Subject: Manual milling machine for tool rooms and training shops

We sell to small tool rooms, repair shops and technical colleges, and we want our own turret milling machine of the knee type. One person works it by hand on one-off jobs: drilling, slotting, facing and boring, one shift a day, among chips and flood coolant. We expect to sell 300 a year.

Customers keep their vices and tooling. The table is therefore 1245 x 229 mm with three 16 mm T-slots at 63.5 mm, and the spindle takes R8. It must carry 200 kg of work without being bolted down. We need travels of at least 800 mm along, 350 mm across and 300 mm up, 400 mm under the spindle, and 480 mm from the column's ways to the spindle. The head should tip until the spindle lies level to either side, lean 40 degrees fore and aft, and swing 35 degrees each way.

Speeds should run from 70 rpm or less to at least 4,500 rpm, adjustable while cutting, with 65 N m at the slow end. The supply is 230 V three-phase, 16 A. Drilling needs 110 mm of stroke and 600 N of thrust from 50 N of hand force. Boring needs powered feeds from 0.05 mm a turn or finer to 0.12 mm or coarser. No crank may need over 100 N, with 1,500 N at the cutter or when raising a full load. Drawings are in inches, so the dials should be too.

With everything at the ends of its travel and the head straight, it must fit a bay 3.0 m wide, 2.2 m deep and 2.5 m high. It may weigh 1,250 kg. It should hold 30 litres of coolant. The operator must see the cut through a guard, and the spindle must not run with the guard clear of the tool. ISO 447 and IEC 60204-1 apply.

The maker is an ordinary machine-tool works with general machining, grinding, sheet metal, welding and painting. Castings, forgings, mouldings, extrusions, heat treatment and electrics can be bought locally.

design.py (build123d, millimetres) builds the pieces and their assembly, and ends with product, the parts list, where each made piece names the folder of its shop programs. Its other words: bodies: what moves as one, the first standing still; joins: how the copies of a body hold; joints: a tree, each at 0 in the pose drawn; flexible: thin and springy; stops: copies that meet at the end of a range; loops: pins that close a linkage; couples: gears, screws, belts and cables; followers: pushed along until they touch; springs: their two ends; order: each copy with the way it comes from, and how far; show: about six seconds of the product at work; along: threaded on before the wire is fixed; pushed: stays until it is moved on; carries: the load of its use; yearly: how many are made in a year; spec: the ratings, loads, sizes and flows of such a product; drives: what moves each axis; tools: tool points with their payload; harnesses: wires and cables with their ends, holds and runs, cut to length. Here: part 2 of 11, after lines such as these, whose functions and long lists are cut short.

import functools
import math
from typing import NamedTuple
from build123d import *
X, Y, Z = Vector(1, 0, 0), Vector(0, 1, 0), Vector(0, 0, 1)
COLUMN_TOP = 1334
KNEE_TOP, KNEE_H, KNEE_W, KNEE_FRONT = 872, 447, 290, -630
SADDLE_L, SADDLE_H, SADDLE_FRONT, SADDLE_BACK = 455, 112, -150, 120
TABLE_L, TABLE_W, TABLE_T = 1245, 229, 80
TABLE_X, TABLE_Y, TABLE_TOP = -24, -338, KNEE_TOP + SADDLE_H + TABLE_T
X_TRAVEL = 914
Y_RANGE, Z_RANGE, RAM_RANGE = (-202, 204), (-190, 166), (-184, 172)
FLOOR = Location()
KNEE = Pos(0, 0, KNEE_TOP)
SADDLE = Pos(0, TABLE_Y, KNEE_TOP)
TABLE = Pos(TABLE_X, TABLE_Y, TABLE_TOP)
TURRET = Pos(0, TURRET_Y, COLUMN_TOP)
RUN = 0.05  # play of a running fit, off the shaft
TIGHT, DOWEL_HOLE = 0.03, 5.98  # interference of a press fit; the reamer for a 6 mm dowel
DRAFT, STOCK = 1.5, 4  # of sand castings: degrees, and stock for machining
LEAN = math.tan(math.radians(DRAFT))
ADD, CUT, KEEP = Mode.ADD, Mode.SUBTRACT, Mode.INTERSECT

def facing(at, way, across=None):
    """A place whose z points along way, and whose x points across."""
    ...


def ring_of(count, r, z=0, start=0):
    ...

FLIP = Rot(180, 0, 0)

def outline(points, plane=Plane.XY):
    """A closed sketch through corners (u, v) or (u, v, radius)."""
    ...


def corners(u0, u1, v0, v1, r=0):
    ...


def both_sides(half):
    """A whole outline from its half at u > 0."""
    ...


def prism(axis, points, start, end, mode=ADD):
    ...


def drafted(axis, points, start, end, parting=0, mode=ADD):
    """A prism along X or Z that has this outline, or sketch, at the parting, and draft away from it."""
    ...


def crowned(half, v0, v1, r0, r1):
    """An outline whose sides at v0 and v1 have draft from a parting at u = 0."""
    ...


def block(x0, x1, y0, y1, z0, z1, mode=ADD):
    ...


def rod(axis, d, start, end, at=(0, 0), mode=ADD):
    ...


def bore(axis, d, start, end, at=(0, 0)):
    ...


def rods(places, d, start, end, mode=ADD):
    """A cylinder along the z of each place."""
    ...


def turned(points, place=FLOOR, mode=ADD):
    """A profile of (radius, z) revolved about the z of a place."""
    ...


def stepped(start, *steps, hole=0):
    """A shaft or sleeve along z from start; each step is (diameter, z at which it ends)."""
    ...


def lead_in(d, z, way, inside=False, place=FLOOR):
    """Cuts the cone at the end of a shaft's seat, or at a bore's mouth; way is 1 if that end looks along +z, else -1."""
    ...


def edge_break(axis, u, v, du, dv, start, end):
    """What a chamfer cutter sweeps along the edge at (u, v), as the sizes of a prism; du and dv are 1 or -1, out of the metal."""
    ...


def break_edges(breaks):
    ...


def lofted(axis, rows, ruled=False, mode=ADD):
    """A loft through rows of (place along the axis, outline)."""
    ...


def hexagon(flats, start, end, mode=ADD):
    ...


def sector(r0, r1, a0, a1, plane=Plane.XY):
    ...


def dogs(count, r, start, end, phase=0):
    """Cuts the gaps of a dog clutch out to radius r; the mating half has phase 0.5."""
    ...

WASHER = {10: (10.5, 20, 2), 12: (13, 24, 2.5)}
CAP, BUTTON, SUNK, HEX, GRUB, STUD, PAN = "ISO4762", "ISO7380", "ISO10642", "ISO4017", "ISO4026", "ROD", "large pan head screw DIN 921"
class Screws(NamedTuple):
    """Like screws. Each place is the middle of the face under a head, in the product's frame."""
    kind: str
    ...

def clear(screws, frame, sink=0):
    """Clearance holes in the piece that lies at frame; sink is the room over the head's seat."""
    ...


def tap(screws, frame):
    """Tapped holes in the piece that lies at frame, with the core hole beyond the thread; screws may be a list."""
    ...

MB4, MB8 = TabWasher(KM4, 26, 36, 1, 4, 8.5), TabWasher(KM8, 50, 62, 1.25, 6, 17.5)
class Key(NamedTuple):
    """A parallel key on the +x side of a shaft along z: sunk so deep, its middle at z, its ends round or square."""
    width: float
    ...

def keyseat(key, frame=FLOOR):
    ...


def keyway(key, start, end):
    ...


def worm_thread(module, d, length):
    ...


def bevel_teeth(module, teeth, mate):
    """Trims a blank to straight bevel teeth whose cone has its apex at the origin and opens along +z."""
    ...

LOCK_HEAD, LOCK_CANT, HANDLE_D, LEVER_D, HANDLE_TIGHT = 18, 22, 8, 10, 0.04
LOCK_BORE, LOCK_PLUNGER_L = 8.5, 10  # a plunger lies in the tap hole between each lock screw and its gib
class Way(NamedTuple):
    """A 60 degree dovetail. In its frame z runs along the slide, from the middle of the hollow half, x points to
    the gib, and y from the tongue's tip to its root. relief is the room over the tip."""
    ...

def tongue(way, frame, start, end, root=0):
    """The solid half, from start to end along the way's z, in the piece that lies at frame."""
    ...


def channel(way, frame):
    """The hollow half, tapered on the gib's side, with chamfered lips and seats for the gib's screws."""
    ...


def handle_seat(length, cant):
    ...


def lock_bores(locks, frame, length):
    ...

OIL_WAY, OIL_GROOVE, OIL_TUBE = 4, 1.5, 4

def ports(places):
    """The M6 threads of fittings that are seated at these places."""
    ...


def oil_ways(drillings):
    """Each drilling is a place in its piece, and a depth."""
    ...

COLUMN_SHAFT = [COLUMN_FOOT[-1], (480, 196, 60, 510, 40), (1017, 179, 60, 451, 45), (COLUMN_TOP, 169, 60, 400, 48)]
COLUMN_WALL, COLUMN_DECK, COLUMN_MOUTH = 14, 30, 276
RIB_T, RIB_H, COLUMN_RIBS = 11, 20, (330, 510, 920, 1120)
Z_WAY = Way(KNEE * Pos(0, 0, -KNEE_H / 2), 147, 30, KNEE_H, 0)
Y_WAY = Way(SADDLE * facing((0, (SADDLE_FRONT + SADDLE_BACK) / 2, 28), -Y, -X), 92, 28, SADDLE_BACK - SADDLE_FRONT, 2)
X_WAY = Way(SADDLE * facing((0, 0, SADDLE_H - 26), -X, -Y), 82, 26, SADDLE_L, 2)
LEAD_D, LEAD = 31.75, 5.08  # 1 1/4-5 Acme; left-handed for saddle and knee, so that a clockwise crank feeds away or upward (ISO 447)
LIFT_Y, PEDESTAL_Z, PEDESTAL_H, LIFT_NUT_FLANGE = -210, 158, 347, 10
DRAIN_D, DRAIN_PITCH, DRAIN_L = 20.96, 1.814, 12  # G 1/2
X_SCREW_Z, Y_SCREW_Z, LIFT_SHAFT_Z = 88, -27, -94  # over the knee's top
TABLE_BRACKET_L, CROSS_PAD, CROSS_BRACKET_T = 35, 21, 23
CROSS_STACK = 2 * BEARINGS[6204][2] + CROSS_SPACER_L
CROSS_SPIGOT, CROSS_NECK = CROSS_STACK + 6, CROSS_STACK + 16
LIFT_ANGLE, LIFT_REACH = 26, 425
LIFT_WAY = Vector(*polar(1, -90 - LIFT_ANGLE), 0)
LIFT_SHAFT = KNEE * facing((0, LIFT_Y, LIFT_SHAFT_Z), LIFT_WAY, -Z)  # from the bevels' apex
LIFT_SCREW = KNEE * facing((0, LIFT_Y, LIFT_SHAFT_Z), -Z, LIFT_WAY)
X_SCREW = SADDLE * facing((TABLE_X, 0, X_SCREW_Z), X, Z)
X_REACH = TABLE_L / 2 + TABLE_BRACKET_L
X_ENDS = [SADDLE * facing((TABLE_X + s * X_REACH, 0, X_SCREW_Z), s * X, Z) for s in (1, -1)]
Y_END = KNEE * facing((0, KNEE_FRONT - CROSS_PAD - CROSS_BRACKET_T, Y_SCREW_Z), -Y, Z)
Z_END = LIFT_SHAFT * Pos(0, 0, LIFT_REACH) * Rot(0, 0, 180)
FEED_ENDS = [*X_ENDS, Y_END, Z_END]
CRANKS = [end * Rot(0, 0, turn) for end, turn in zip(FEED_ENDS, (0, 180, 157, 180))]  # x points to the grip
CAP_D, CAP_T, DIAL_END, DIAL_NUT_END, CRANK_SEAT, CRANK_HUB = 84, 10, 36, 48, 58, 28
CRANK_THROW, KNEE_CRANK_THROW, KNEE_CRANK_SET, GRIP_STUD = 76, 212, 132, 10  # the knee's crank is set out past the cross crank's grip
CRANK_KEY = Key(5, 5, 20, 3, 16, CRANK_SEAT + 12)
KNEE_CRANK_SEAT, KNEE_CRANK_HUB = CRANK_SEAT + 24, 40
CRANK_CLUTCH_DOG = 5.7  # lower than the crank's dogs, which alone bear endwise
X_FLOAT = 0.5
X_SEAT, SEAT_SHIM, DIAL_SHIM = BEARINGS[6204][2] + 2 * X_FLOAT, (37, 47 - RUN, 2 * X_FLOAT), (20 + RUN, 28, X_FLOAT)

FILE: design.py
CAP_SCREWS = Screws(SUNK, 6, 20, [end * p for end in FEED_ENDS for p in ring_of(3, 33, CAP_T, 60)])


def shaft_end(frame, length=CRANK_HUB - 1, stud=13):
    """Beyond the bearing: seat of the dial holder, keyed seat of the crank, M12 stud."""
    rods([frame], 20, 0, CRANK_SEAT - 1)
    lead_in(20, CRANK_SEAT - 1, 1, place=frame)
    rods([frame], 16, 0, CRANK_SEAT + length)
    if stud:
        rods([frame], 12, 0, CRANK_SEAT + length + stud)
    keyseat(CRANK_KEY, frame)


def make_bearing_cap():
    with BuildPart() as cap:
        turned([(17, 0), (CAP_D / 2, 0), (CAP_D / 2, CAP_T), (17, CAP_T)])
        clear(CAP_SCREWS, FEED_ENDS[0])
        bore("Z", 1, CAP_T - 5, CAP_T, (CAP_D / 2 + 0.2, 0))  # index mark
    return cap.part


def make_dial_holder():
    with BuildPart() as holder:
        stepped(0, (28, CAP_T + 1), (44, CAP_T + 5), (32, DIAL_NUT_END), (26, CRANK_SEAT), hole=20)
    return holder.part


def make_dial():
    """100 divisions: 0.002 in on table and saddle, 0.001 in on the knee."""
    with BuildPart() as dial:
        r, z = CAP_D / 2 - 0.5, CAP_T + 0.5
        turned([(22.5, z), (r, z), (r, 26), (r - 2, 28), (33, 28), (33, DIAL_END - 1), (32, DIAL_END), (16.03, DIAL_END), (16.03, CAP_T + 5), (22.5, CAP_T + 5)])
        rods(ring_of(100, r + 0.2), 1, z, z + 3, CUT)
        rods(ring_of(20, r + 0.2), 1, z, z + 5, CUT)
    return dial.part


def make_dial_nut():
    with BuildPart() as nut:
        stepped(DIAL_END, (46, DIAL_NUT_END), hole=32)
        chamfer(nut.edges().filter_by(GeomType.CIRCLE).group_by(SortBy.RADIUS)[-1], 1.5)
    return nut.part


def ball_bar():
    """Three balls on a tapered bar along x; the origin is the middle of the hub."""
    with BuildSketch() as side:
        Polygon((-CRANK_THROW, -9.5), (CRANK_THROW, -6.5), (CRANK_THROW, 6.5), (-CRANK_THROW, 9.5), align=None)
        for x, d in ((-CRANK_THROW, 36), (0, 38), (CRANK_THROW, 24)):
            with Locations((x, 0)):
                Circle(d / 2)
        split(bisect_by=Plane.ZX)
        fillet(side.vertices().filter_by_position(Axis.Y, 5, 10), 2.5)
    with BuildPart() as bar:
        revolve(side.sketch, Axis.X)
    return bar.part


def make_ball_crank():
    with BuildPart() as crank:
        add(ball_bar())
        for side in (-1, 1):
            bore("Z", 36, side * CRANK_HUB / 2, side * 20)
        bore("Z", 16, -20, 20)
        keyway(CRANK_KEY, -20, 20)
        bore("Z", 20, 10, 13, (CRANK_THROW, 0))
        bore("Z", GRIP_STUD, -6, 10, (CRANK_THROW, 0))
    return crank.part


def make_crank_grip():
    with BuildPart() as grip:
        with BuildSketch(Plane.XZ):
            with BuildLine():
                Polyline((0, 88), (0, -14), ((GRIP_STUD + HANDLE_TIGHT) / 2, -14), ((GRIP_STUD + HANDLE_TIGHT) / 2, 0), (6.5, 0))
                ThreePointArc((6.5, 0), (5.5, 14), (7.5, 34))
                ThreePointArc((7.5, 34), (10, 60), (7, 83))
                RadiusArc((7, 83), (0, 88), -7.5)
            make_face()
        revolve(axis=Axis.Z)
    return grip.part


def make_crank_clutch():
    end = KNEE_CRANK_SEAT + CRANK_CLUTCH_DOG
    with BuildPart() as clutch:
        stepped(CRANK_SEAT, (38, end), hole=16)
        dogs(9, 19, KNEE_CRANK_SEAT, end)
        keyway(CRANK_KEY, CRANK_SEAT, end)
    return clutch.part


def knee_crank_casting():
    with BuildPart() as casting:
        with BuildLine(Plane.XZ) as path:
            FilletPolyline((0, 24), (52, 24), (148, KNEE_CRANK_SET - 12), (KNEE_CRANK_THROW, KNEE_CRANK_SET - 12), radius=70)
        with BuildSketch(Plane.YZ):
            with Locations((0, 24)):
                Circle(10)
        sweep(path=path.line)
        turned([(0, -3), (20, -2), (20, KNEE_CRANK_HUB + 2), (0, KNEE_CRANK_HUB + 3)], Rot(0, 0, 180))
        turned([(0, -24.5), (12, -24), (12, 2), (0, 2.5)], Pos(KNEE_CRANK_THROW, 0, KNEE_CRANK_SET))
    return casting.part


def make_knee_crank():
    """A cranked arm on a hub with nine dogs."""
    with BuildPart() as crank:
        add(knee_crank_casting())
        block(-30, KNEE_CRANK_THROW + 30, -30, 30, 0, KNEE_CRANK_SET, KEEP)
        bore("Z", 44, KNEE_CRANK_HUB, KNEE_CRANK_HUB + STOCK)
        bore("Z", 16.1, 0, KNEE_CRANK_HUB)
        dogs(9, 20, 0, 6, phase=0.5)
        bore("Z", GRIP_STUD, KNEE_CRANK_SET - 16, KNEE_CRANK_SET, (KNEE_CRANK_THROW, 0))
    return crank.part


# ======================================================================== Knee

KNEE_WALL, KNEE_NOSE, KNEE_HEEL, KNEE_BACK_W, KNEE_BLEND = 13, 172, -115, 360, 10
NUT_SHANK, CROSS_NUT_Y = (-14, 50), 20  # ends of the nut bracket's neck in the knee's slot, and its nut's middle
KNEE_SLOT = (TABLE_Y + NUT_SHANK[0] + Y_RANGE[0], TABLE_Y + NUT_SHANK[1] + Y_RANGE[1])
# Five chip plates lie on each other, the longest below. Each has a window that is longer than the neck by its lag, so they fan out over the slot
CHIP_LAGS, CHIP_PLATE_T, CHIP_BED_Y, CHIP_PLATE_Z = [68 * k for k in (5, 4, 3, 2, 1)], 1, (KNEE_FRONT + 4, -8), Y_WAY.depth - 5.5
CHIP_PLATE_BED = corners(-56, 56, *CHIP_BED_Y, 5)
KNEE_BREAKS = [sizes for s in (-1, 1) for sizes in (  # the chip plates' bed, the flats and the back
    edge_break("Y", s * CHIP_PLATE_BED[1][0], Y_WAY.depth, -s, 1, CHIP_BED_Y[0] + 5, CHIP_BED_Y[1] - 5),
    edge_break("Y", s * KNEE_W / 2, 0, s, 1, KNEE_FRONT, -220), edge_break("Z", s * KNEE_BACK_W / 2, Z_WAY.depth, s, 1, -KNEE_H, 0))]
CHIP_RANGES = [[end * (1 - lag / (Y_RANGE[1] - Y_RANGE[0])) for end in Y_RANGE] for lag in CHIP_LAGS]
CHIP_PLATES = [KNEE * Pos(0, CHIP_BED_Y[0] - span[0], CHIP_PLATE_Z + k * (CHIP_PLATE_T + RUN)) for k, span in enumerate(CHIP_RANGES)]
BEVEL_MODULE, BEVEL_PINION, BEVEL_WHEEL = 2.5, 18, 36
LIFT_BEARING, LIFT_SEAT, LIFT_SCREW_L, PINION_END = 41.6, 67, 515, 62  # from the bevels' apex
BEVEL_FLOOR, CRANK_BOSS_START, CRANK_BOSS_BORE = 19.4, 255, 42
BEVEL_WHEEL_BLANK = [(12.5, BEVEL_FLOOR), (30.8, BEVEL_FLOOR), (33.2, 14.7), (46, 20.4), (41.2, 30), (22, 30), (22, LIFT_BEARING - 1), (18, LIFT_BEARING - 1),
                     (18, LIFT_BEARING), (12.5, LIFT_BEARING)]
BEVEL_PINION_BLANK = [(7, 34), (13, 34), (17.7, 31.7), (24.6, 44), (18, 47.3), (15, 47.3), (15, PINION_END - 1), (13, PINION_END - 1), (13, PINION_END), (7, PINION_END)]
BEVEL_KEY, BEVEL_TAB_SLOT = Key(8, 7, 18, 4, 25, 31), Key(MB4.tab, 2, 14, 1.7, 20, BEVEL_FLOOR - 5.1)
LIFT_COLLAR, LIFT_NECK = (36, LIFT_SEAT + 5), (26, LIFT_SEAT + 16)  # the bearing's shoulder and the thread's run-out
BEVEL_PIN = LIFT_SHAFT * facing((-15, 0, 54.5), X)
# The lock screw pushes a wedge, whose flat 45 degree face drives the plunger against the column's way: 130 N/mm2 from 100 N on the handle
KNEE_LOCK_L, KNEE_PLUNGER_SIZE, KNEE_WEDGE_SIZE, WEDGE_TIP = 66, (10 - RUN, 65), (LOCK_BORE - 2 * RUN, 18), 2.5
KNEE_PLUNGER = KNEE * facing((120, -KNEE_PLUNGER_SIZE[1], -77), Y, X)
KNEE_WEDGE = facing(KNEE_PLUNGER.position, X, Y)
KNEE_LOCK = KNEE_WEDGE * Pos(0, 0, KNEE_WEDGE_SIZE[1]) * Rot(0, 0, 180)
OIL_PUMP = KNEE * facing((-KNEE_W / 2, -349, -310), -X, -Y)
PUMP_OUTLET = OIL_PUMP * facing((-32, 112, 86), Y, -X)
JUNCTION, JUNCTION_T, METER_PITCH = KNEE * facing((-KNEE_W / 2, -259, -186), -X, -Y), 16, 14
METERS = [JUNCTION * facing((k * METER_PITCH, 10, JUNCTION_T / 2), Y, Z) for k in (1.5, 0.5, -0.5, -1.5)]
KNEE_RIB_Y, KNEE_OIL_X, KNEE_OIL_Z, KNEE_GROOVE_Z = -355, 105, -160, (-395, -25)
KNEE_PORT = facing((-KNEE_BACK_W / 2, -14, KNEE_OIL_Z), -X, -Y)
KNEE_OIL_WAYS = [(KNEE_PORT, KNEE_BACK_W / 2 + KNEE_OIL_X + 3), *[(facing((s * KNEE_OIL_X, 0, KNEE_OIL_Z), Y), 17) for s in (-1, 1)]]
KNEE_GROOVES = [corners(s * KNEE_OIL_X - 4, s * KNEE_OIL_X + 4, *KNEE_GROOVE_Z, 3) for s in (-1, 1)]
KNEE_WIPERS = [KNEE * Pos(s * 118, -4.5, 0) for s in (-1, 1)]
WIPER_T = 4

RETAINER_SCREWS = Screws(SUNK, 6, 16, [LIFT_SCREW * p for p in ring_of(3, 40, LIFT_SEAT + 6, 60)])
KNEE_GIB_SCREWS = Z_WAY.gib_screws()
KNEE_CRANK_SCREW = Screws(BUTTON, 10, 16, [Z_END * Pos(0, 0, KNEE_CRANK_SEAT + KNEE_CRANK_HUB + WASHER[10][2])])  # it keeps the dogs in mesh
CROSS_BRACKET_SCREWS = Screws(CAP, 10, 30, [Y_END * Pos(u * 33, v * 51, -10) for u in (-1, 1) for v in (-1, 1)])
OIL_PUMP_SCREWS = Screws(CAP, 6, 12, [OIL_PUMP * Pos(u * 38, 138, 4) for u in (-1, 1)])
JUNCTION_SCREWS = Screws(CAP, 5, 25, [JUNCTION * Pos(s * 31, 0, JUNCTION_T) for s in (-1, 1)])
KNEE_WIPER_SCREWS = Screws(BUTTON, 4, 12, [p * Pos(s * 18, 0, WIPER_T) for p in KNEE_WIPERS for s in (-1, 1)])
KNEE_LUG_SCREW = Screws(CAP, 10, 16, [KNEE * facing((0, 0, -16), Y)])  # its head meets the column's stop screw
KNEE_WALL_TAPS = [screws._replace(length=screws.length + KNEE_WALL / 2) for screws in (OIL_PUMP_SCREWS, JUNCTION_SCREWS)]  # tapped through the wall
KNEE_TAPS = [RETAINER_SCREWS, Z_WAY.gib_seats(), CROSS_BRACKET_SCREWS, *KNEE_WALL_TAPS, KNEE_WIPER_SCREWS, KNEE_LUG_SCREW,
             CAP_SCREWS._replace(places=CAP_SCREWS.places[-3:]), ports([KNEE * KNEE_PORT])]


@functools.cache
def knee_core():
    """The hollow with its rib, shelf, bosses and openings."""
    half, wall = KNEE_W / 2, KNEE_WALL
    shaft, screw = KNEE.inverse() * LIFT_SHAFT, KNEE.inverse() * LIFT_SCREW
    with BuildPart() as core:
        drafted("X", [(KNEE_FRONT + wall, -20, 10), (KNEE_FRONT + wall, 10 - KNEE_NOSE, 10), (KNEE_HEEL + 4, wall - KNEE_H, 10), (-26, wall - KNEE_H, 10), (-26, -20, 10)], wall - half, half - wall)
        block(-half, half, KNEE_RIB_Y, KNEE_RIB_Y + RIB_T, -KNEE_H, 0, CUT)  # ring rib
        prism("Y", corners(wall + RIB_H - half, half - wall - RIB_H, -275, -24, 25), KNEE_RIB_Y - 1, KNEE_RIB_Y + RIB_T + 1)
        block(-half, half, LIFT_Y - 100, LIFT_Y + 60, LIFT_SHAFT_Z - LIFT_SEAT + 1, LIFT_SHAFT_Z - 36, CUT)  # shelf for the screw's bearing
        rods([screw], 100, LIFT_SEAT - 2, LIFT_SEAT + STOCK, CUT)
        rods([screw], 46, 30, LIFT_SEAT + STOCK)
        extrude(outline([(-30, -30, 29), (45, -30), (45, 30), (-30, 30, 29)], Plane(shaft).offset(PINION_END)), 28, dir=LIFT_WAY, mode=CUT)
        block(100, half, -90, 0, -100, 0, CUT)  # boss of the lock
        # openings: over the pedestal, in the back, for the nut bracket and for the end of the cross screw
        prism("Z", corners(-82, 82, LIFT_Y - 105, LIFT_Y + 90, 25), -KNEE_H, -200)
        prism("Y", corners(-65, 65, -125, -35, 15), -32, 10)
        prism("Z", corners(STOCK - 36, 36 - STOCK, KNEE_SLOT[0] + STOCK, KNEE_SLOT[1] - STOCK, 5), -26, Y_WAY.depth + 10)
        rod("Y", 40, KNEE_SLOT[1] - 10, -50, (0, Y_SCREW_Z))
    return core.part


def crank_boss_core():
    """An arm of the main core hollows the crank's boss."""
    with BuildPart() as core:
        rods([KNEE.inverse() * LIFT_SHAFT], CRANK_BOSS_BORE - 2 * STOCK, CRANK_BOSS_START - 10, LIFT_REACH + 20)
    return core.part


@functools.cache
def knee_casting():
    half, back = KNEE_W / 2, Z_WAY.depth + STOCK + LEAN * KNEE_BACK_W / 2
    with BuildPart() as casting:
        drafted("X", [(KNEE_FRONT - 10, 8), (KNEE_FRONT - 10, 5 - KNEE_NOSE), (KNEE_HEEL, -KNEE_H, 20), (back, -KNEE_H), (back, 8)], 0, KNEE_BACK_W / 2 + 5)
        drafted("X", corners(KNEE_FRONT - 10, 2, 0, Y_WAY.depth + 6), 0, Y_WAY.half + STOCK)
        prism("Z", [(0, KNEE_FRONT), *both_sides([(half, KNEE_FRONT + LEAN * half, 12), (half, -200, 200), (KNEE_BACK_W / 2, -25, 20), (KNEE_BACK_W / 2, back)])], -KNEE_H, 40, KEEP)
        under = casting.faces().filter_by(lambda face: face.normal_at().Z < -0.5).edges()
        walls = casting.faces().filter_by(lambda face: abs(face.normal_at().Z) < 0.01 and face.normal_at().X > 0 and face.normal_at().Y < 0.5).edges()
        fillet([edge for edge in under if edge in walls], KNEE_BLEND)
        mirror(about=Plane.YZ)
        lofted("Y", [(KNEE_FRONT + 3, crowned(75, Y_SCREW_Z - 56, Y_SCREW_Z + 49, 8, 8)), (KNEE_FRONT - CROSS_PAD - STOCK, crowned(65, Y_SCREW_Z - 48, Y_SCREW_Z + 49, 8, 8))], ruled=True)
        block(-120, 120, STOCK, back, -KNEE_H, 40, CUT)
        add(knee_core(), mode=CUT)
        turned([(0, CRANK_BOSS_START), (32, CRANK_BOSS_START), (CAP_D / 2 + 3, 300), (CAP_D / 2, LIFT_REACH + 3), (0, LIFT_REACH + 3)], KNEE.inverse() * LIFT_SHAFT)
        add(crank_boss_core(), mode=CUT)
    return casting.part


def make_knee():
    shaft, screw, middle = KNEE.inverse() * LIFT_SHAFT, KNEE.inverse() * LIFT_SCREW, Y_WAY.frame.position.Y
    with BuildPart() as ways:
        block(-KNEE_BACK_W, KNEE_BACK_W, KNEE_FRONT - CROSS_PAD, Z_WAY.depth, -KNEE_H, 0)
        tongue(Y_WAY, KNEE, middle + 2, middle - KNEE_FRONT + CROSS_PAD)
    with BuildPart() as knee:
        add(knee_casting())
        add(ways.part, mode=KEEP)
        channel(Z_WAY, KNEE)
        prism("Z", corners(-36, 36, *KNEE_SLOT, 5), -26, Y_WAY.depth, CUT)
        prism("Z", CHIP_PLATE_BED, CHIP_PLATE_Z, Y_WAY.depth, CUT)
        break_edges(KNEE_BREAKS)
        # bearing seats
        bore("Y", 60, KNEE_FRONT - CROSS_PAD, KNEE_SLOT[0] + 5, (0, Y_SCREW_Z))
        rods([screw], 104, LIFT_SEAT, LIFT_SEAT + 10, CUT)
        rods([screw], 62, LIFT_BEARING, LIFT_SEAT, CUT)
        rods([screw], 54, 30, LIFT_SEAT, CUT)
        rods([shaft], CRANK_BOSS_BORE, PINION_END - 1, LIFT_REACH, CUT)
        rods([shaft], 47, LIFT_REACH - 14, LIFT_REACH, CUT)
        rods([shaft], CAP_D + 6, LIFT_REACH, LIFT_REACH + 40, CUT)
        rods([KNEE.inverse() * KNEE_LOCK], 10, -3, KNEE_LOCK_L, CUT)
        rods([KNEE.inverse() * KNEE_WEDGE], LOCK_BORE, -8, KNEE_WEDGE_SIZE[1], CUT)
        rods([KNEE.inverse() * KNEE_PLUNGER], 10, -3, KNEE_PLUNGER_SIZE[1], CUT)
        oil_ways(KNEE_OIL_WAYS)
        for groove in KNEE_GROOVES:
            prism("Y", groove, -OIL_GROOVE, 0, CUT)
        tap(KNEE_TAPS, KNEE)
    return knee.part


def make_knee_wiper():
    """Its edge rides on the column's way."""
    with BuildPart() as wiper:
        prism("Z", both_sides([(27, -4.5, 3), (27, 4.4)]), 0, WIPER_T)
        clear(KNEE_WIPER_SCREWS, KNEE_WIPERS[0])
    return wiper.part


def make_junction():
    with BuildPart() as junction:
        block(-37, 37, -10, 10, 0, JUNCTION_T)
        bore("X", 4, -1.5 * METER_PITCH - 1, 1.5 * METER_PITCH + 1, (3, JUNCTION_T / 2))
        rods([JUNCTION.inverse() * p for p in METERS], 6, -6.5, 0, CUT)
        bore("Z", 6, 7, JUNCTION_T)
        clear(JUNCTION_SCREWS, JUNCTION)
    return junction.part


def make_wedge_pin(d, length):
    """The origin is the middle of its 45 degree face, which looks toward +x."""
    with BuildPart() as pin:
        rod("Z", d, -WEDGE_TIP, length)
        split(bisect_by=Plane((0, 0, 0), z_dir=(-1, 0, 1)))
    return pin.part


def make_chip_plate(lag):
    """The nut bracket drags it along by its window; at each end of the saddle's travel it meets that end of its bed."""
    start = KNEE_SLOT[0] - CHIP_BED_Y[0]
    end = start + NUT_SHANK[1] - NUT_SHANK[0] + lag
    with BuildPart() as plate:
        prism("Z", corners(-55.75, 55.75, 0, end + CHIP_BED_Y[1] - KNEE_SLOT[1], 6), 0, CHIP_PLATE_T)
        prism("Z", corners(-33, 33, start, end, 2), 0, CHIP_PLATE_T, CUT)
    return plate.part


def make_bearing_retainer():
    with BuildPart() as retainer:
        stepped(LIFT_SEAT, (98, LIFT_SEAT + 6), hole=50)
        clear(RETAINER_SCREWS, LIFT_SCREW)
    return retainer.part


def make_elevating_screw():
    with BuildPart() as screw:
        stepped(10, (20, BEVEL_FLOOR), (18.4, BEVEL_FLOOR + 2), (25, LIFT_SEAT), LIFT_COLLAR, LIFT_NECK, (LEAD_D, LIFT_SCREW_L))
        keyseat(BEVEL_KEY)
        keyseat(BEVEL_TAB_SLOT)
    return screw.part


def make_bevel_wheel():
    with BuildPart() as wheel:
        turned(BEVEL_WHEEL_BLANK)
        bevel_teeth(BEVEL_MODULE, BEVEL_WHEEL, BEVEL_PINION)
        keyway(BEVEL_KEY, 10, LIFT_BEARING)
    return wheel.part


def make_bevel_pinion():
    with BuildPart() as pinion:
        turned(BEVEL_PINION_BLANK)
        bevel_teeth(BEVEL_MODULE, BEVEL_PINION, BEVEL_WHEEL)
        rods([BEVEL_MESH.inverse() * BEVEL_PIN], 5, -1, 31, CUT)
    return pinion.part


BEVEL_MESH = LIFT_SHAFT * Rot(0, 0, 180 / BEVEL_PINION)


def make_elevating_shaft():
    with BuildPart() as shaft:
        stepped(35, (14, PINION_END), (20, PINION_END + 12), (25, LIFT_REACH - 14), (20, LIFT_REACH))
        shaft_end(Pos(0, 0, LIFT_REACH), KNEE_CRANK_SEAT + KNEE_CRANK_HUB - CRANK_SEAT - 1, stud=0)
        rods([LIFT_SHAFT.inverse() * BEVEL_PIN], 5, 0, 30, CUT)
        tap(KNEE_CRANK_SCREW, LIFT_SHAFT)
    return shaft.part


def make_oil_pump():
    """One-shot hand pump on its tank; its back lies on z = 0 and y is up."""
    with BuildPart() as pump:
        prism("Y", corners(-50, 50, 0, 106, 6), 0, 112)
        block(-50, 50, 100, 150, 0, 4)
        rod("Y", 36, 112, 150, (0, 55))
        rod("Y", 8, 150, 180, (0, 55))
        rod("X", 14, -32, 32, (182, 55))
        rod("Y", 24, 112, 122, (30, 86))
        clear(OIL_PUMP_SCREWS, OIL_PUMP)
        tap(ports([PUMP_OUTLET]), OIL_PUMP)
    return pump.part


# ======================================================================== Saddle

SADDLE_CREASE, SADDLE_FOOT, SADDLE_WALL, TROUGH_X = 55, 152, 24, (TABLE_L - X_TRAVEL) / 2
BARREL_D, BARREL_L, NUT_BODY, NUT_FLANGE, NUT_SEAT_Z = 60, 56, 42, 6, 50
X_NUT = SADDLE * facing((-BARREL_L / 2, 0, X_SCREW_Z), -X, Y)
Y_NUT = SADDLE * facing((0, CROSS_NUT_Y - BARREL_L / 2, Y_SCREW_Z), -Y, X)
NUT_DEPTH = BARREL_L - 5
Y_SCREW_L = 608
WIPERS = [SADDLE * facing((0, SADDLE_FRONT, 0), -Y, X), SADDLE * facing((0, SADDLE_BACK, 0), Y, -X)]
TABLE_STOP = SADDLE * facing((0, -118, 102), -Y, X)
TABLE_LOCK_AT, SADDLE_LOCK_AT = 118, 52
TABLE_LOCKS = [X_WAY.lock(TABLE_LOCK_AT, -Y), X_WAY.lock(-TABLE_LOCK_AT, Y)]
SADDLE_LOCK = Y_WAY.lock(SADDLE_LOCK_AT, Y)
LOCK_L, SADDLE_LOCK_L = 57, 145  # the saddle's lock ends short of the table's left crank
# The locks' holes start from spot faces in the sloping walls
LOCK_SPOT_D, LOCK_SPOTS = 14, [SADDLE.inverse() * p * Pos(0, 0, out) for p, out in zip([*TABLE_LOCKS, SADDLE_LOCK], (23, 27.5, 60))]
SADDLE_TROUGH = [(-70, SADDLE_H - X_WAY.depth), (-48, 34, 45), (48, 34, 45), (70, SADDLE_H - X_WAY.depth)]
NUT_ROOM, NUT_OPENING, NUT_NECK = corners(-135, 135, -64, 64, 12), corners(-36, 36, -26, NUT_SHANK[1] + 8, 8), corners(-31, 31, *NUT_SHANK, 5)
SCREW_ROOM, STOP_SEAT = corners(-26, 26, X_SCREW_Z - 24, SADDLE_H, 10), (-42, 42, SADDLE_FRONT - 10, -118, 92, SADDLE_H + 1)

# Oil ways. One gallery feeds the nut bracket, one the grooves of the upper flats, and one those of the lower flats.
FLAT_X, FLAT_Y, GALLERY_Z, CROSSING_X, CROSSING_Z, NUT_GALLERY_Y, LOWER_GALLERY_Y = 118, 95, 80, 44, 40, 54, 109
SADDLE_PORTS = [facing((-SADDLE_L / 2, y, z), -X, -Z) for y, z in ((NUT_GALLERY_Y, CROSSING_Z), (FLAT_Y, GALLERY_Z), (LOWER_GALLERY_Y, GALLERY_Z))]
PLUGGED = [facing((CROSSING_X, SADDLE_BACK, CROSSING_Z), Y), facing((-70, NUT_GALLERY_Y, NUT_SEAT_Z + 6), -X), facing((0, -40, NUT_SEAT_Z + 6), -Y)]
SADDLE_OIL_WAYS = [(SADDLE_PORTS[0], SADDLE_L / 2 - CROSSING_X + 3), (Pos(-CROSSING_X, NUT_GALLERY_Y, NUT_SEAT_Z), NUT_SEAT_Z - CROSSING_Z + 3),
                   (SADDLE_PORTS[1], SADDLE_L / 2 + CROSSING_X + 3), (PLUGGED[0], SADDLE_BACK + FLAT_Y + 3),
                   (SADDLE_PORTS[2], SADDLE_L / 2 + FLAT_X + 3), *[(Pos(s * FLAT_X, LOWER_GALLERY_Y, 0) * FLIP, GALLERY_Z + 3) for s in (-1, 1)],
                   *[(Pos(CROSSING_X, s * FLAT_Y, SADDLE_H), SADDLE_H - CROSSING_Z + 3) for s in (-1, 1)]]
BRACKET_OIL_WAYS = [(Pos(-CROSSING_X, NUT_GALLERY_Y, NUT_SEAT_Z) * FLIP, 7), (PLUGGED[1], 73), (PLUGGED[2], NUT_GALLERY_Y + 41),
                    (Pos(0, 0, X_SCREW_Z + BARREL_D / 2), 62.5), (Pos(0, CROSS_NUT_Y, Y_SCREW_Z - BARREL_D / 2) * FLIP, 113.5)]
NUT_OIL_WAY = (facing((0, NUT_BODY / 2, -BARREL_L / 2), Y), 8)
OIL_WICKS, WICK_L = [nut * NUT_OIL_WAY[0] * FLIP for nut in (X_NUT, Y_NUT)], 4.5
LOWER_GROOVES = [corners(s * FLAT_X - 3, s * FLAT_X + 3, SADDLE_FRONT + 70, LOWER_GALLERY_Y + 3, 2.5) for s in (-1, 1)]
UPPER_GROOVES = [corners(-160, 160, s * FLAT_Y - 3, s * FLAT_Y + 3, 2.5) for s in (-1, 1)]

SADDLE_GIB_SCREWS = Y_WAY.gib_screws()
TABLE_GIB_SCREWS = X_WAY.gib_screws()
NUT_BRACKET_SCREWS = Screws(CAP, 8, 25, [SADDLE * Pos(s * 56, y, NUT_SEAT_Z + 12) for s in (-1, 1) for y in (-26, 34)])
FEED_NUT_SCREWS = Screws(CAP, 5, 16, [nut * p for nut in (X_NUT, Y_NUT) for p in ring_of(2, 25.5, NUT_FLANGE)])
WIPER_SCREWS = Screws(BUTTON, 4, 12, [w * Pos(x, y, WIPER_T) for w in WIPERS for x, y in ((-130, 20), (-60, 39), (60, 39), (130, 20))])
TABLE_STOP_SCREWS = Screws(CAP, 6, 20, [TABLE_STOP * Pos(s * 27, 0, 9) for s in (-1, 1)])
OIL_PLUGS = Screws(GRUB, 6, 6, [SADDLE * p for p in PLUGGED])
SADDLE_TAPS = [Y_WAY.gib_seats(), X_WAY.gib_seats(), NUT_BRACKET_SCREWS, WIPER_SCREWS, TABLE_STOP_SCREWS, OIL_PLUGS._replace(places=OIL_PLUGS.places[:1]),
               ports([SADDLE * p for p in SADDLE_PORTS])]
OIL_ELBOWS = [*[SADDLE * p for p in SADDLE_PORTS], KNEE * KNEE_PORT, PUMP_OUTLET]


def saddle_skirt(inset=0):
    end, side, foot = SADDLE_L / 2 + STOCK - inset, TABLE_W / 2 + 8 - 0.7 * inset, SADDLE_FOOT - 8
    return both_sides([(foot, SADDLE_FRONT - STOCK + inset), (end, -side, inset / 3), (end, side, inset / 3), (foot, SADDLE_BACK + STOCK - inset)])


@functools.cache
def saddle_core():
    """The hollow under the table's ways, with a post round each oil way."""
    floor, roof = NUT_SEAT_Z - 3, GALLERY_Z - 9
    with BuildPart() as core:
        prism("Z", saddle_skirt(SADDLE_WALL), floor, roof)
        for s in (-1, 1):
            prism("Z", corners(s * (TROUGH_X - 12), s * SADDLE_L, -82, 82, 12), floor, roof, CUT)
        rods([Pos(*at) for s in (-1, 1) for at in ((s * FLAT_X, LOWER_GALLERY_Y + 3), (CROSSING_X, s * FLAT_Y))], 20, floor, roof, CUT)
        prism("Z", corners(-72, 72, -44, 64, 8), floor, NUT_SEAT_Z + STOCK, CUT)  # seat of the nut bracket
        prism("Z", corners(-130, 130, -61, 61, 15), roof, SADDLE_H + 3)
    return core.part


@functools.cache
def saddle_casting():
    end, side, foot = SADDLE_L / 2 + STOCK, TABLE_W / 2, SADDLE_FOOT - 8
    top = both_sides([(foot, -side - 1), (end - 2, -side + 1), (end - 2, side - 1), (foot, side + 1)])
    with BuildPart() as casting:
        prism("Y", both_sides([(SADDLE_FOOT - 1, -3), (end, 46), (end, SADDLE_CREASE)]), SADDLE_FRONT - STOCK, SADDLE_BACK + STOCK)
        for s in (-1, 1):  # a trough at each end takes the table's bracket and dial
            prism("X", [(-118, 62), (-50, 18, 80), (50, 18, 80), (118, 62)], s * SADDLE_FOOT, s * end)
        drafted("Z", saddle_skirt(), -3, SADDLE_CREASE, SADDLE_CREASE, KEEP)
        lofted("Z", [(SADDLE_CREASE, saddle_skirt()), (SADDLE_H + 3, top)], ruled=True)
        prism("Y", both_sides([(70, -3), (66, Y_WAY.depth - 2, 8)]), SADDLE_FRONT - STOCK, SADDLE_BACK + STOCK, CUT)
        prism("X", both_sides([(56, SADDLE_H - X_WAY.depth + 2, 8), (60, SADDLE_H + 3)]), -end, end, CUT)
        for s in (-1, 1):
            drafted("Z", corners(*sorted((s * (TROUGH_X + STOCK), s * (end + 20))), -54, 54, 10), SADDLE_CREASE + 8, SADDLE_H, SADDLE_H, CUT)
        add(saddle_core(), mode=CUT)
    return casting.part


def make_saddle():
    end = SADDLE_L / 2
    with BuildPart() as saddle:
        add(saddle_casting())
        block(-end, end, SADDLE_FRONT, SADDLE_BACK, 0, SADDLE_H, KEEP)
        for s in (-1, 1):  # the trough's wall ends the travel
            prism("X", SADDLE_TROUGH, s * TROUGH_X, s * end, CUT)
        channel(X_WAY, SADDLE)
        channel(Y_WAY, SADDLE)
        prism("X", SCREW_ROOM, -end, end, CUT)
        prism("Z", NUT_ROOM, NUT_SEAT_Z, SADDLE_H, CUT)
        prism("Z", NUT_OPENING, 0, NUT_SEAT_Z + 1, CUT)
        block(*STOP_SEAT, CUT)
        lock_bores([*TABLE_LOCKS, SADDLE_LOCK], SADDLE, 90)
        rods(LOCK_SPOTS, LOCK_SPOT_D, 0, 30, CUT)
        oil_ways(SADDLE_OIL_WAYS)
        for lower, upper in zip(LOWER_GROOVES, UPPER_GROOVES):
            prism("Z", lower, 0, OIL_GROOVE, CUT)
            prism("Z", upper, SADDLE_H - OIL_GROOVE, SADDLE_H, CUT)
        tap(SADDLE_TAPS, SADDLE)
    return saddle.part


def nut_bracket_casting():
    y0, y1, end, r = CROSS_NUT_Y - BARREL_L / 2, CROSS_NUT_Y + BARREL_L / 2, BARREL_L / 2, BARREL_D / 2
    with BuildPart() as casting:
        rods([facing((0, 0, Y_SCREW_Z), Y, Z)], BARREL_D, y0 - 3, y1)
        drafted("X", corners(y0 - 3, y1, Y_SCREW_Z - BARREL_D, Y_SCREW_Z + BARREL_D), -BARREL_D, BARREL_D, mode=KEEP)
        drafted("X", corners(-40, 62, NUT_SEAT_Z - STOCK, NUT_SEAT_Z + 15), -70, 70)
        drafted("X", corners(-24, 24, NUT_SEAT_Z, X_SCREW_Z), 1 - end, end)
        turned([(0, -end - 2), (r - 1, -end - 2), (r, 0), (r - 1, end), (0, end)], facing((0, 0, X_SCREW_Z), X, -Z))
        drafted("X", corners(NUT_SHANK[0] - 3, NUT_SHANK[1] + 3, 7, NUT_SEAT_Z), -33, 33)
        drafted("X", corners(y0 + 1, y1 - 1, Y_SCREW_Z, 10), -20, 20)
    return casting.part


def make_nut_bracket():
    seats = [SADDLE.inverse() * p for p in (X_NUT, Y_NUT)]
    with BuildPart() as bracket:
        add(nut_bracket_casting())
        with BuildSketch() as waste:
            Rectangle(200, 200)
            add(outline(NUT_NECK), mode=CUT)
        extrude(waste.sketch, NUT_SEAT_Z, mode=CUT)
        rods(seats, BARREL_D + 4, 0, 45, CUT)
        rods(seats, NUT_BODY, -NUT_DEPTH, 0, CUT)
        rods(seats, 35, -BARREL_L, 0, CUT)
        oil_ways(BRACKET_OIL_WAYS)
        tap(FEED_NUT_SCREWS, SADDLE)
        tap(OIL_PLUGS, SADDLE)
        clear(NUT_BRACKET_SCREWS, SADDLE, sink=5)
    return bracket.part


def make_feed_nut():
    """It bottoms in the bracket; the screw on the open side closes the slit and takes up the backlash."""
    with BuildPart() as nut:
        stepped(-NUT_DEPTH, (NUT_BODY - RUN, 0.3), (BARREL_D, NUT_FLANGE), hole=LEAD_D)
        block(-8, NUT_BODY, -NUT_BODY, NUT_BODY, -15, -13.5, CUT)
        oil_ways([NUT_OIL_WAY])
        clear(FEED_NUT_SCREWS._replace(length=NUT_FLANGE), X_NUT)
    return nut.part


def make_oil_wick(d=OIL_WAY, length=WICK_L):
    with BuildPart() as wick:
        rod("Z", d + 2 * TIGHT, 0, length)
    return wick.part


def make_cross_screw():
    with BuildPart() as screw:
        stepped(-Y_SCREW_L, (LEAD_D, -CROSS_NECK), (26, -CROSS_STACK), (20, 0))
        chamfer(screw.edges().sort_by(Axis.Z)[0], 3)
        shaft_end(FLOOR)
    return screw.part


def make_cross_bracket():
    with BuildPart() as bracket:
        prism("Z", corners(-47, 47, -65, 65, 8), -CROSS_BRACKET_T, 0)
        chamfer(bracket.edges().group_by(Axis.Z)[-1], 2)
        rod("Z", 60 - RUN, -CROSS_SPIGOT, 0)
        bore("Z", 40, -CROSS_SPIGOT, 0)
        bore("Z", 47, -CROSS_STACK, 0)
        clear(CROSS_BRACKET_SCREWS, Y_END, sink=10)
        tap(CAP_SCREWS, Y_END)
    return bracket.part

def make_wiper():
    """Its lip rides on the knee's flats and dovetail."""
    with BuildPart() as wiper:
        prism("Z", both_sides([(Y_WAY.edge(0) + 0.2, Y_WAY.depth + 0.1), (Y_WAY.edge(Y_WAY.depth) + 0.2, 0.1), (144, 0.1), (144, 47, 18)]), 0, WIPER_T)
        clear(WIPER_SCREWS, WIPERS[0])
    return wiper.part


def make_table_stop():
    with BuildPart() as stop:
        prism("Z", both_sides([(40, -9, 7), (40, 9, 7), (11, 9, 5), (11, 52, 3)]), 0, 16)
        clear(TABLE_STOP_SCREWS, TABLE_STOP, sink=8)
    return stop.part


# ======================================================================== Table

SLOT_PITCH, POCKET_X, POCKET_Y, POCKET_R, POCKET_DEPTH, DOG_X, DOG_Z = 63.5, (550, 600), 96, 10, 32, 555, -46
TOP_SLOT, FRONT_SLOT = (16, 27, 16, 27), (10, 17, 10, 17)  # T-slots 16 and 10: throat, head room, lip, floor
DOGS = [TABLE * facing((s * DOG_X, -TABLE_W / 2, DOG_Z), -Y, X) for s in (-1, 1)]
X_SCREW_DROP = SADDLE_H + TABLE_T - X_SCREW_Z
# Each pocket has a G 1/2 port at the back. The machine stands rigged for dry work, nozzle parked and ports plugged;
# for wet work the left plug and the return hose's free end change places
DRAINS = [TABLE * facing((s * sum(POCKET_X) / 2, TABLE_W / 2, 11 - POCKET_DEPTH), Y) for s in (-1, 1)]
POCKET_WALL = TABLE_W / 2 - POCKET_Y

TABLE_BRACKET_SCREWS = Screws(CAP, 10, 20, [end * Pos(X_SCREW_DROP - drop, s * 78, 8 - TABLE_BRACKET_L) for end in X_ENDS for drop in (20, 52) for s in (-1, 1)])
DOG_SCREWS = Screws(CAP, 8, 20, [p * Pos(0, 0, 4) for p in DOGS])


def tee(throat, room, lip, floor):
    """A T-slot's section: across, and depth under the face."""
    return both_sides([(throat / 2, -1), (throat / 2, lip), (room / 2, lip), (room / 2, floor)])


TOP_SLOTS = [[(k * SLOT_PITCH + u, -depth) for u, depth in tee(*TOP_SLOT)] for k in (-1, 0, 1)]
DOG_SLOT = [(depth - TABLE_W / 2, DOG_Z + u) for u, depth in tee(*FRONT_SLOT)]
TABLE_POCKETS = [corners(s * POCKET_X[0], s * POCKET_X[1], -POCKET_Y, POCKET_Y, POCKET_R) for s in (-1, 1)]
SCREW_TUNNEL = corners(-36, 36, -X_SCREW_DROP - 30, 34 - X_SCREW_DROP, 16)


def table_breaks():
    """The lower edges, the mouths of the slots, the pockets and the screw's tunnel, and the edges round both ends."""
    end, side, sole, breaks = TABLE_L / 2, TABLE_W / 2, -TABLE_T - X_WAY.depth, []
    for s in (-1, 1):
        breaks += [edge_break("X", s * side, -TABLE_T, s, -1, -end, end), edge_break("X", s * SCREW_TUNNEL[1][0], sole, -s, -1, -end, end),
                   *[edge_break("X", k * SLOT_PITCH + s * TOP_SLOT[0] / 2, 0, -s, 1, -POCKET_X[0] - 10, POCKET_X[0] + 10) for k in (-1, 0, 1)],
                   edge_break("X", -side, DOG_Z + s * FRONT_SLOT[0] / 2, -1, -s, -end, end),
                   edge_break("Y", s * end, 0, s, 1, -side, side), *[edge_break("Z", s * end, v * side, s, v, -TABLE_T, 0) for v in (-1, 1)]]
        breaks += [edge_break("Y", s * end, sole, s, -1, -side, side), *[edge_break("Y", s * end, -TABLE_T, s, -1, v * X_WAY.half, v * side) for v in (-1, 1)],
                   *[edge_break("Y", s * x, 0, s * way, 1, POCKET_R - POCKET_Y, POCKET_Y - POCKET_R) for x, way in zip(POCKET_X, (1, -1))],
                   *[edge_break("X", v * POCKET_Y, 0, -v, 1, s * (POCKET_X[0] + POCKET_R), s * (POCKET_X[1] - POCKET_R)) for v in (-1, 1)]]
    return breaks


def make_table():
    end = TABLE_L / 2
    with BuildPart() as table:
        block(-end, end, -TABLE_W / 2, TABLE_W / 2, -TABLE_T, 0)
        chamfer(table.edges().filter_by(Axis.X).group_by(Axis.Z)[-1], 1)
        tongue(X_WAY, TABLE, -end - TABLE_X, end - TABLE_X)
        prism("X", SCREW_TUNNEL, -end, end, CUT)
        for slot in TOP_SLOTS:
            prism("X", slot, -POCKET_X[0] - 10, POCKET_X[0] + 10, CUT)
        for pocket in TABLE_POCKETS:
            prism("Z", pocket, -POCKET_DEPTH, 0, CUT)
        prism("X", DOG_SLOT, -end, end, CUT)
        break_edges(table_breaks())
        rods([TABLE.inverse() * p for p in DRAINS], DRAIN_D, -POCKET_WALL, 0, CUT)
        tap(TABLE_BRACKET_SCREWS, TABLE)
    return table.part


def make_socket_plug(d, length, key):
    with BuildPart() as plug:
        rod("Z", d, -length, 0)
        hexagon(key, -key / 2, 0, CUT)
    return plug.part


def table_bracket_casting():
    top, back = X_SCREW_DROP - 2, -TABLE_BRACKET_L - 3
    half = [(top, 100, 8), (top - 62, 104, 10), (top - 77, 54, 12), (-43, 36, 24)]
    with BuildPart() as casting:
        drafted("Z", half + [(u, -v, r) for u, v, r in reversed(half)], back, 19 - TABLE_BRACKET_L, back + 1.5)
        fillet(casting.edges().group_by(Axis.Z)[-1], 4)
        turned([(0, back + 1), (CAP_D / 2, back + 1), (CAP_D / 2 + 0.8, back + 1.5), (CAP_D / 2 - 0.2, 3), (0, 3)])
        lofted("X", [(30, both_sides([(23, -20), (22, -3)])), (top - 20, both_sides([(23, -20), (22.8, -17)]))], ruled=True)
    return casting.part


def make_table_bracket():
    """In the frame of the screw's end: x is up."""
    with BuildPart() as bracket:
        add(table_bracket_casting())
        block(-110, 110, -110, 110, -TABLE_BRACKET_L, 0, KEEP)
        bore("Z", 40, -TABLE_BRACKET_L, 0)
        bore("Z", 47, -X_SEAT, 0)
        clear(TABLE_BRACKET_SCREWS, X_ENDS[0], sink=12)
        tap(CAP_SCREWS, X_ENDS[0])
    return bracket.part


def make_table_screw():
    with BuildPart() as screw:
        stepped(-X_REACH, (20, 14 + X_FLOAT - X_REACH), (26, 60 - X_REACH), (LEAD_D, X_REACH - 60), (26, X_REACH - 14), (20, X_REACH))
        for crank in CRANKS[:2]:
            shaft_end(X_SCREW.inverse() * crank)
    return screw.part


def make_stop_dog():
    with BuildPart() as dog:
        turned([(4.5, 0), (11, 0), (11, 13, 2), (7, 13), (7, 4), (4.5, 4)])
    return dog.part


def make_dog_nut():
    with BuildPart() as nut:
        prism("X", [(u, -depth) for u, depth in both_sides([(4.8, 4), (4.8, 10), (7.5, 10), (7.5, 16)])], -7.5, 7.5)
        bore("Z", 8, -16, 0)
    return nut.part


# ======================================================================== Scales and worms

SCALE_T, TICK_W, TICK_DEPTH = 0.8, 0.4, 0.3
ZERO_PLATE_W, ZERO_PLATE_H, ZERO_LINE_L = 24, 14, 9  # each angle scale is read against the line on such a plate
BUSH_D, BUSH_L, WORM_JOURNAL = 30, 22, 14
WORM_FLOAT = 0.2  # between a setting worm's collar and its bush


class Scale(NamedTuple):
    """A strip round the z of its place, centred on x, with a tick at each degree up to reads."""
    place: Location
    r: float
    width: float
    reads: int

    @property
    def span(self):
        return self.reads + math.degrees(12 / self.r)

    def screws(self):
        angle = (self.reads + self.span) / 2
        return [self.place * Rot(0, 0, s * angle) * facing((self.r + SCALE_T, 0, self.width / 2), X) for s in (-1, 1)]


def make_scale(scale):
    with BuildPart() as strip:
        extrude(sector(scale.r, scale.r + SCALE_T, -scale.span, scale.span), scale.width, dir=Z)
        for step, length in ((1, 4), (5, 7)):
            with Locations(*[Rot(0, 0, a) * Pos(scale.r + SCALE_T, 0, 0) for a in range(-scale.reads, scale.reads + 1, step)]):
                Box(2 * TICK_DEPTH, TICK_W, 2 * length, mode=CUT)
        clear(SCALE_SCREWS, scale.place)
    return strip.part


def zero_screws(*plates):
    return Screws(BUTTON, 3, 6, [p * Pos(s * 7.5, -ZERO_PLATE_H / 2, SCALE_T) for p in plates for s in (-1, 1)])


def make_zero_plate():
    """Its edge at y = 0 lies toward the scale. The play of its holes lets it be set when the head has been squared."""
    with BuildPart() as plate:
        prism("Z", corners(-ZERO_PLATE_W / 2, ZERO_PLATE_W / 2, -ZERO_PLATE_H, 0, 2), 0, SCALE_T)
        block(-TICK_W / 2, TICK_W / 2, -ZERO_LINE_L, 0, SCALE_T - TICK_DEPTH, SCALE_T, CUT)
        clear(zero_screws(FLOOR), FLOOR)
    return plate.part


def make_worm_bush():
    """Screws in behind a worm, M30 x 1.5, and takes its thrust."""
    with BuildPart() as bush:
        rod("Z", BUSH_D, -BUSH_L, 0)
        hexagon(32, 0, 6)
        bore("Z", WORM_JOURNAL, -BUSH_L, 6)
    return bush.part


def worm_steps(gears, reach, end):
    core = gears.d - 2.5 * gears.module - 0.25
    return -gears.length / 2 - 16, (WORM_JOURNAL - RUN, -gears.length / 2 - 2), (core, reach - BUSH_L - 6), (20, reach - BUSH_L - WORM_FLOAT), (WORM_JOURNAL - RUN, end)


def worm_shaft(gears, reach, end):
    """A worm centred on the origin, with a journal below it and a collar under the bush whose seat lies at reach."""
    add(worm_thread(gears.module, gears.d, gears.length))
    stepped(*worm_steps(gears, reach, end))


def worm_bores(gears, reach):
    """Journal, worm's room and the bush's thread: diameter, and where each ends."""
    return [(WORM_JOURNAL, -gears.length / 2 - 18), (min(gears.d + 2 * gears.module + 1, BUSH_D - 1.5), -gears.length / 2 - 2 - RUN), (BUSH_D, reach - BUSH_L - 3)]


def worm_bore(gears, place, reach):
    for d, end in worm_bores(gears, reach):
        rods([place], d, end, reach + 1, CUT)


def make_setting_worm(gears):
    with BuildPart() as worm:
        worm_shaft(gears, WORM_REACH, WORM_REACH + 12)
        hexagon(12, WORM_REACH + 12, WORM_REACH + 28)
    return worm.part


# ======================================================================== Turret

TURRET_R, TURRET_H, TURRET_W, TURRET_L, TURRET_EAVE = 167, 138, 230, 460, 52
RAM_WAY = Way(TURRET * facing((0, 0, TURRET_H - 30), -Y, X), 72, 30, TURRET_L, 2)
RAM_LOCK_AT = 150
RAM_LOCKS = [RAM_WAY.lock(RAM_LOCK_AT, Vector(0, 0.95, -0.3)), RAM_WAY.lock(-RAM_LOCK_AT, Vector(0, -0.5, 0.87))]
LOCK_PLUNGERS = [*[way.plunger(s * z) for way, z in ((X_WAY, TABLE_LOCK_AT), (RAM_WAY, RAM_LOCK_AT)) for s in (1, -1)], Y_WAY.plunger(SADDLE_LOCK_AT)]
LOCK_HANDLES = [*[p * handle_seat(LOCK_L, LOCK_CANT) for p in TABLE_LOCKS + RAM_LOCKS], SADDLE_LOCK * handle_seat(SADDLE_LOCK_L, 0)]
RACK_MODULE, RAM_PINION_TEETH, RACK_W, RACK_H, RACK_DROP = 2, 18, 20, 20, 3
RACK_TEETH = (-31, 33)  # before and behind the pinion
RACK_ROOM = corners(-RACK_W / 2 - 2, RACK_W / 2 + 2, TURRET_H - RAM_WAY.depth - 7, TURRET_H)
RACK = TURRET * Pos(0, 0, TURRET_H - RAM_WAY.depth - RACK_DROP)  # on its pitch line, over the pinion
RAM_PINION = RACK * facing((0, 0, -RACK_MODULE * RAM_PINION_TEETH / 2), X, Z)
RAM_PINION_BOSS, RAM_PINION_GROOVE = 148, 136
TURRET_SCALE = Scale(TURRET * facing((0, 0, 1), Z, -Y), TURRET_R, 37, 90)
TURRET_ZERO = facing((0, COLUMN_SHAFT[-1][2], COLUMN_TOP), -Y, X)
SPIDER = TURRET * Pos(0, 0, -COLUMN_DECK)
TURRET_BOLT_AT = (112, 60)
SPIDER_R = 149  # its toes lap the deck by 11, and turn 5 clear of the column's cored walls
TURRET_MOUTH = 200
TURRET_BREAKS = [edge_break("Y", s * TURRET_W / 2, TURRET_H, s, 1, -TURRET_L / 2, TURRET_L / 2) for s in (-1, 1)]

TURRET_BOLTS = Screws(HEX, 12, 130, [TURRET * Pos(u * TURRET_BOLT_AT[0], v * TURRET_BOLT_AT[1], 74) for u in (-1, 1) for v in (-1, 1)])
TURRET_SEATS = TURRET_BOLTS._replace(places=[p * Pos(0, 0, -WASHER[12][2]) for p in TURRET_BOLTS.places])
RAM_GIB_SCREWS = RAM_WAY.gib_screws()
RAM_STOP_SCREW, RAM_STOP_SHANK = Screws(CAP, 10, 65, [TURRET * facing((-TURRET_W / 2, 0, TURRET_H - 15), -X)]), 35
RAM_PINION_NUT = RAM_PINION * facing((0, -27, RAM_PINION_GROOVE), -Y)
RAM_PINION_SCREW = Screws(GRUB, 6, 16, [RAM_PINION_NUT * Pos(0, 0, 7.2)])
RACK_SCREWS = Screws(CAP, 6, 20, [RACK * facing((0, k * math.pi * RACK_MODULE, 9), -Z) for k in (RACK_TEETH[0] + 2, RACK_TEETH[1] - 2)])


@functools.cache
def turret_core():
    """The hollow, with a post round each bolt and the bosses of the ram's pinion."""
    pinion, roof = TURRET.inverse() * RAM_PINION, TURRET_H - RAM_WAY.depth - 16
    with BuildPart() as core:
        turned([(0, -14), (TURRET_MOUTH / 2, -14), (TURRET_MOUTH / 2, 14), (TURRET_R - 20, 14, 8), (TURRET_R - 20, TURRET_EAVE - 4), (115, roof, 8), (0, roof)])
        prism("Y", corners(16 - TURRET_W / 2, TURRET_W / 2 - 16, TURRET_EAVE + 13, roof, 8), 18 - TURRET_L / 2, TURRET_L / 2 - 18)
        rods(TURRET_BOLTS.within(TURRET), 44, -70, 20, CUT)
        rods([pinion], 36, -50, -RACK_W / 2, CUT)
        rods([pinion], 60, 100, TURRET_R, CUT)
        rods([pinion], 42 - 2 * STOCK, 60, RAM_PINION_BOSS + STOCK)
    return core.part


@functools.cache
def turret_casting():
    spigot, level = COLUMN_MOUTH / 2 + STOCK, (TURRET.inverse() * RAM_PINION).position.Z
    with BuildPart() as casting:
        turned([(0, -14), (spigot - 0.5, -14), (spigot, -STOCK), (TURRET_R + 2.5, -STOCK), (TURRET_R + STOCK, TURRET_EAVE),
                (TURRET_R + 3.5, TURRET_EAVE + 2), (TURRET_R - 2.5, TURRET_EAVE + 2), (128, 106, 20), (0, 106)])
        drafted("Z", corners(-TURRET_W / 2 - 2.5, TURRET_W / 2 + 2.5, -TURRET_L / 2 - 1, TURRET_L / 2 + 1, 14), TURRET_EAVE, TURRET_H + STOCK, TURRET_EAVE)
        prism("Y", both_sides([(46, TURRET_H - RAM_WAY.depth + 2, 8), (50, TURRET_H + STOCK)]), -TURRET_L, TURRET_L, CUT)
        with BuildPart(mode=Mode.PRIVATE) as boss:
            prism("X", both_sides([(30, TURRET_EAVE), (28.3, level + 29, 28)]), 100, RAM_PINION_BOSS + 10)
            drafted("Z", corners(0, RAM_PINION_BOSS + STOCK, -50, 50), TURRET_EAVE, TURRET_H, TURRET_EAVE, KEEP)
        add(boss.part)
        add(turret_core(), mode=CUT)
    return casting.part


def turret_taps():
    return [RAM_WAY.gib_seats(), RAM_STOP_SCREW, RAM_PINION_SCREW, SCALE_SCREWS._replace(places=TURRET_SCALE.screws())]
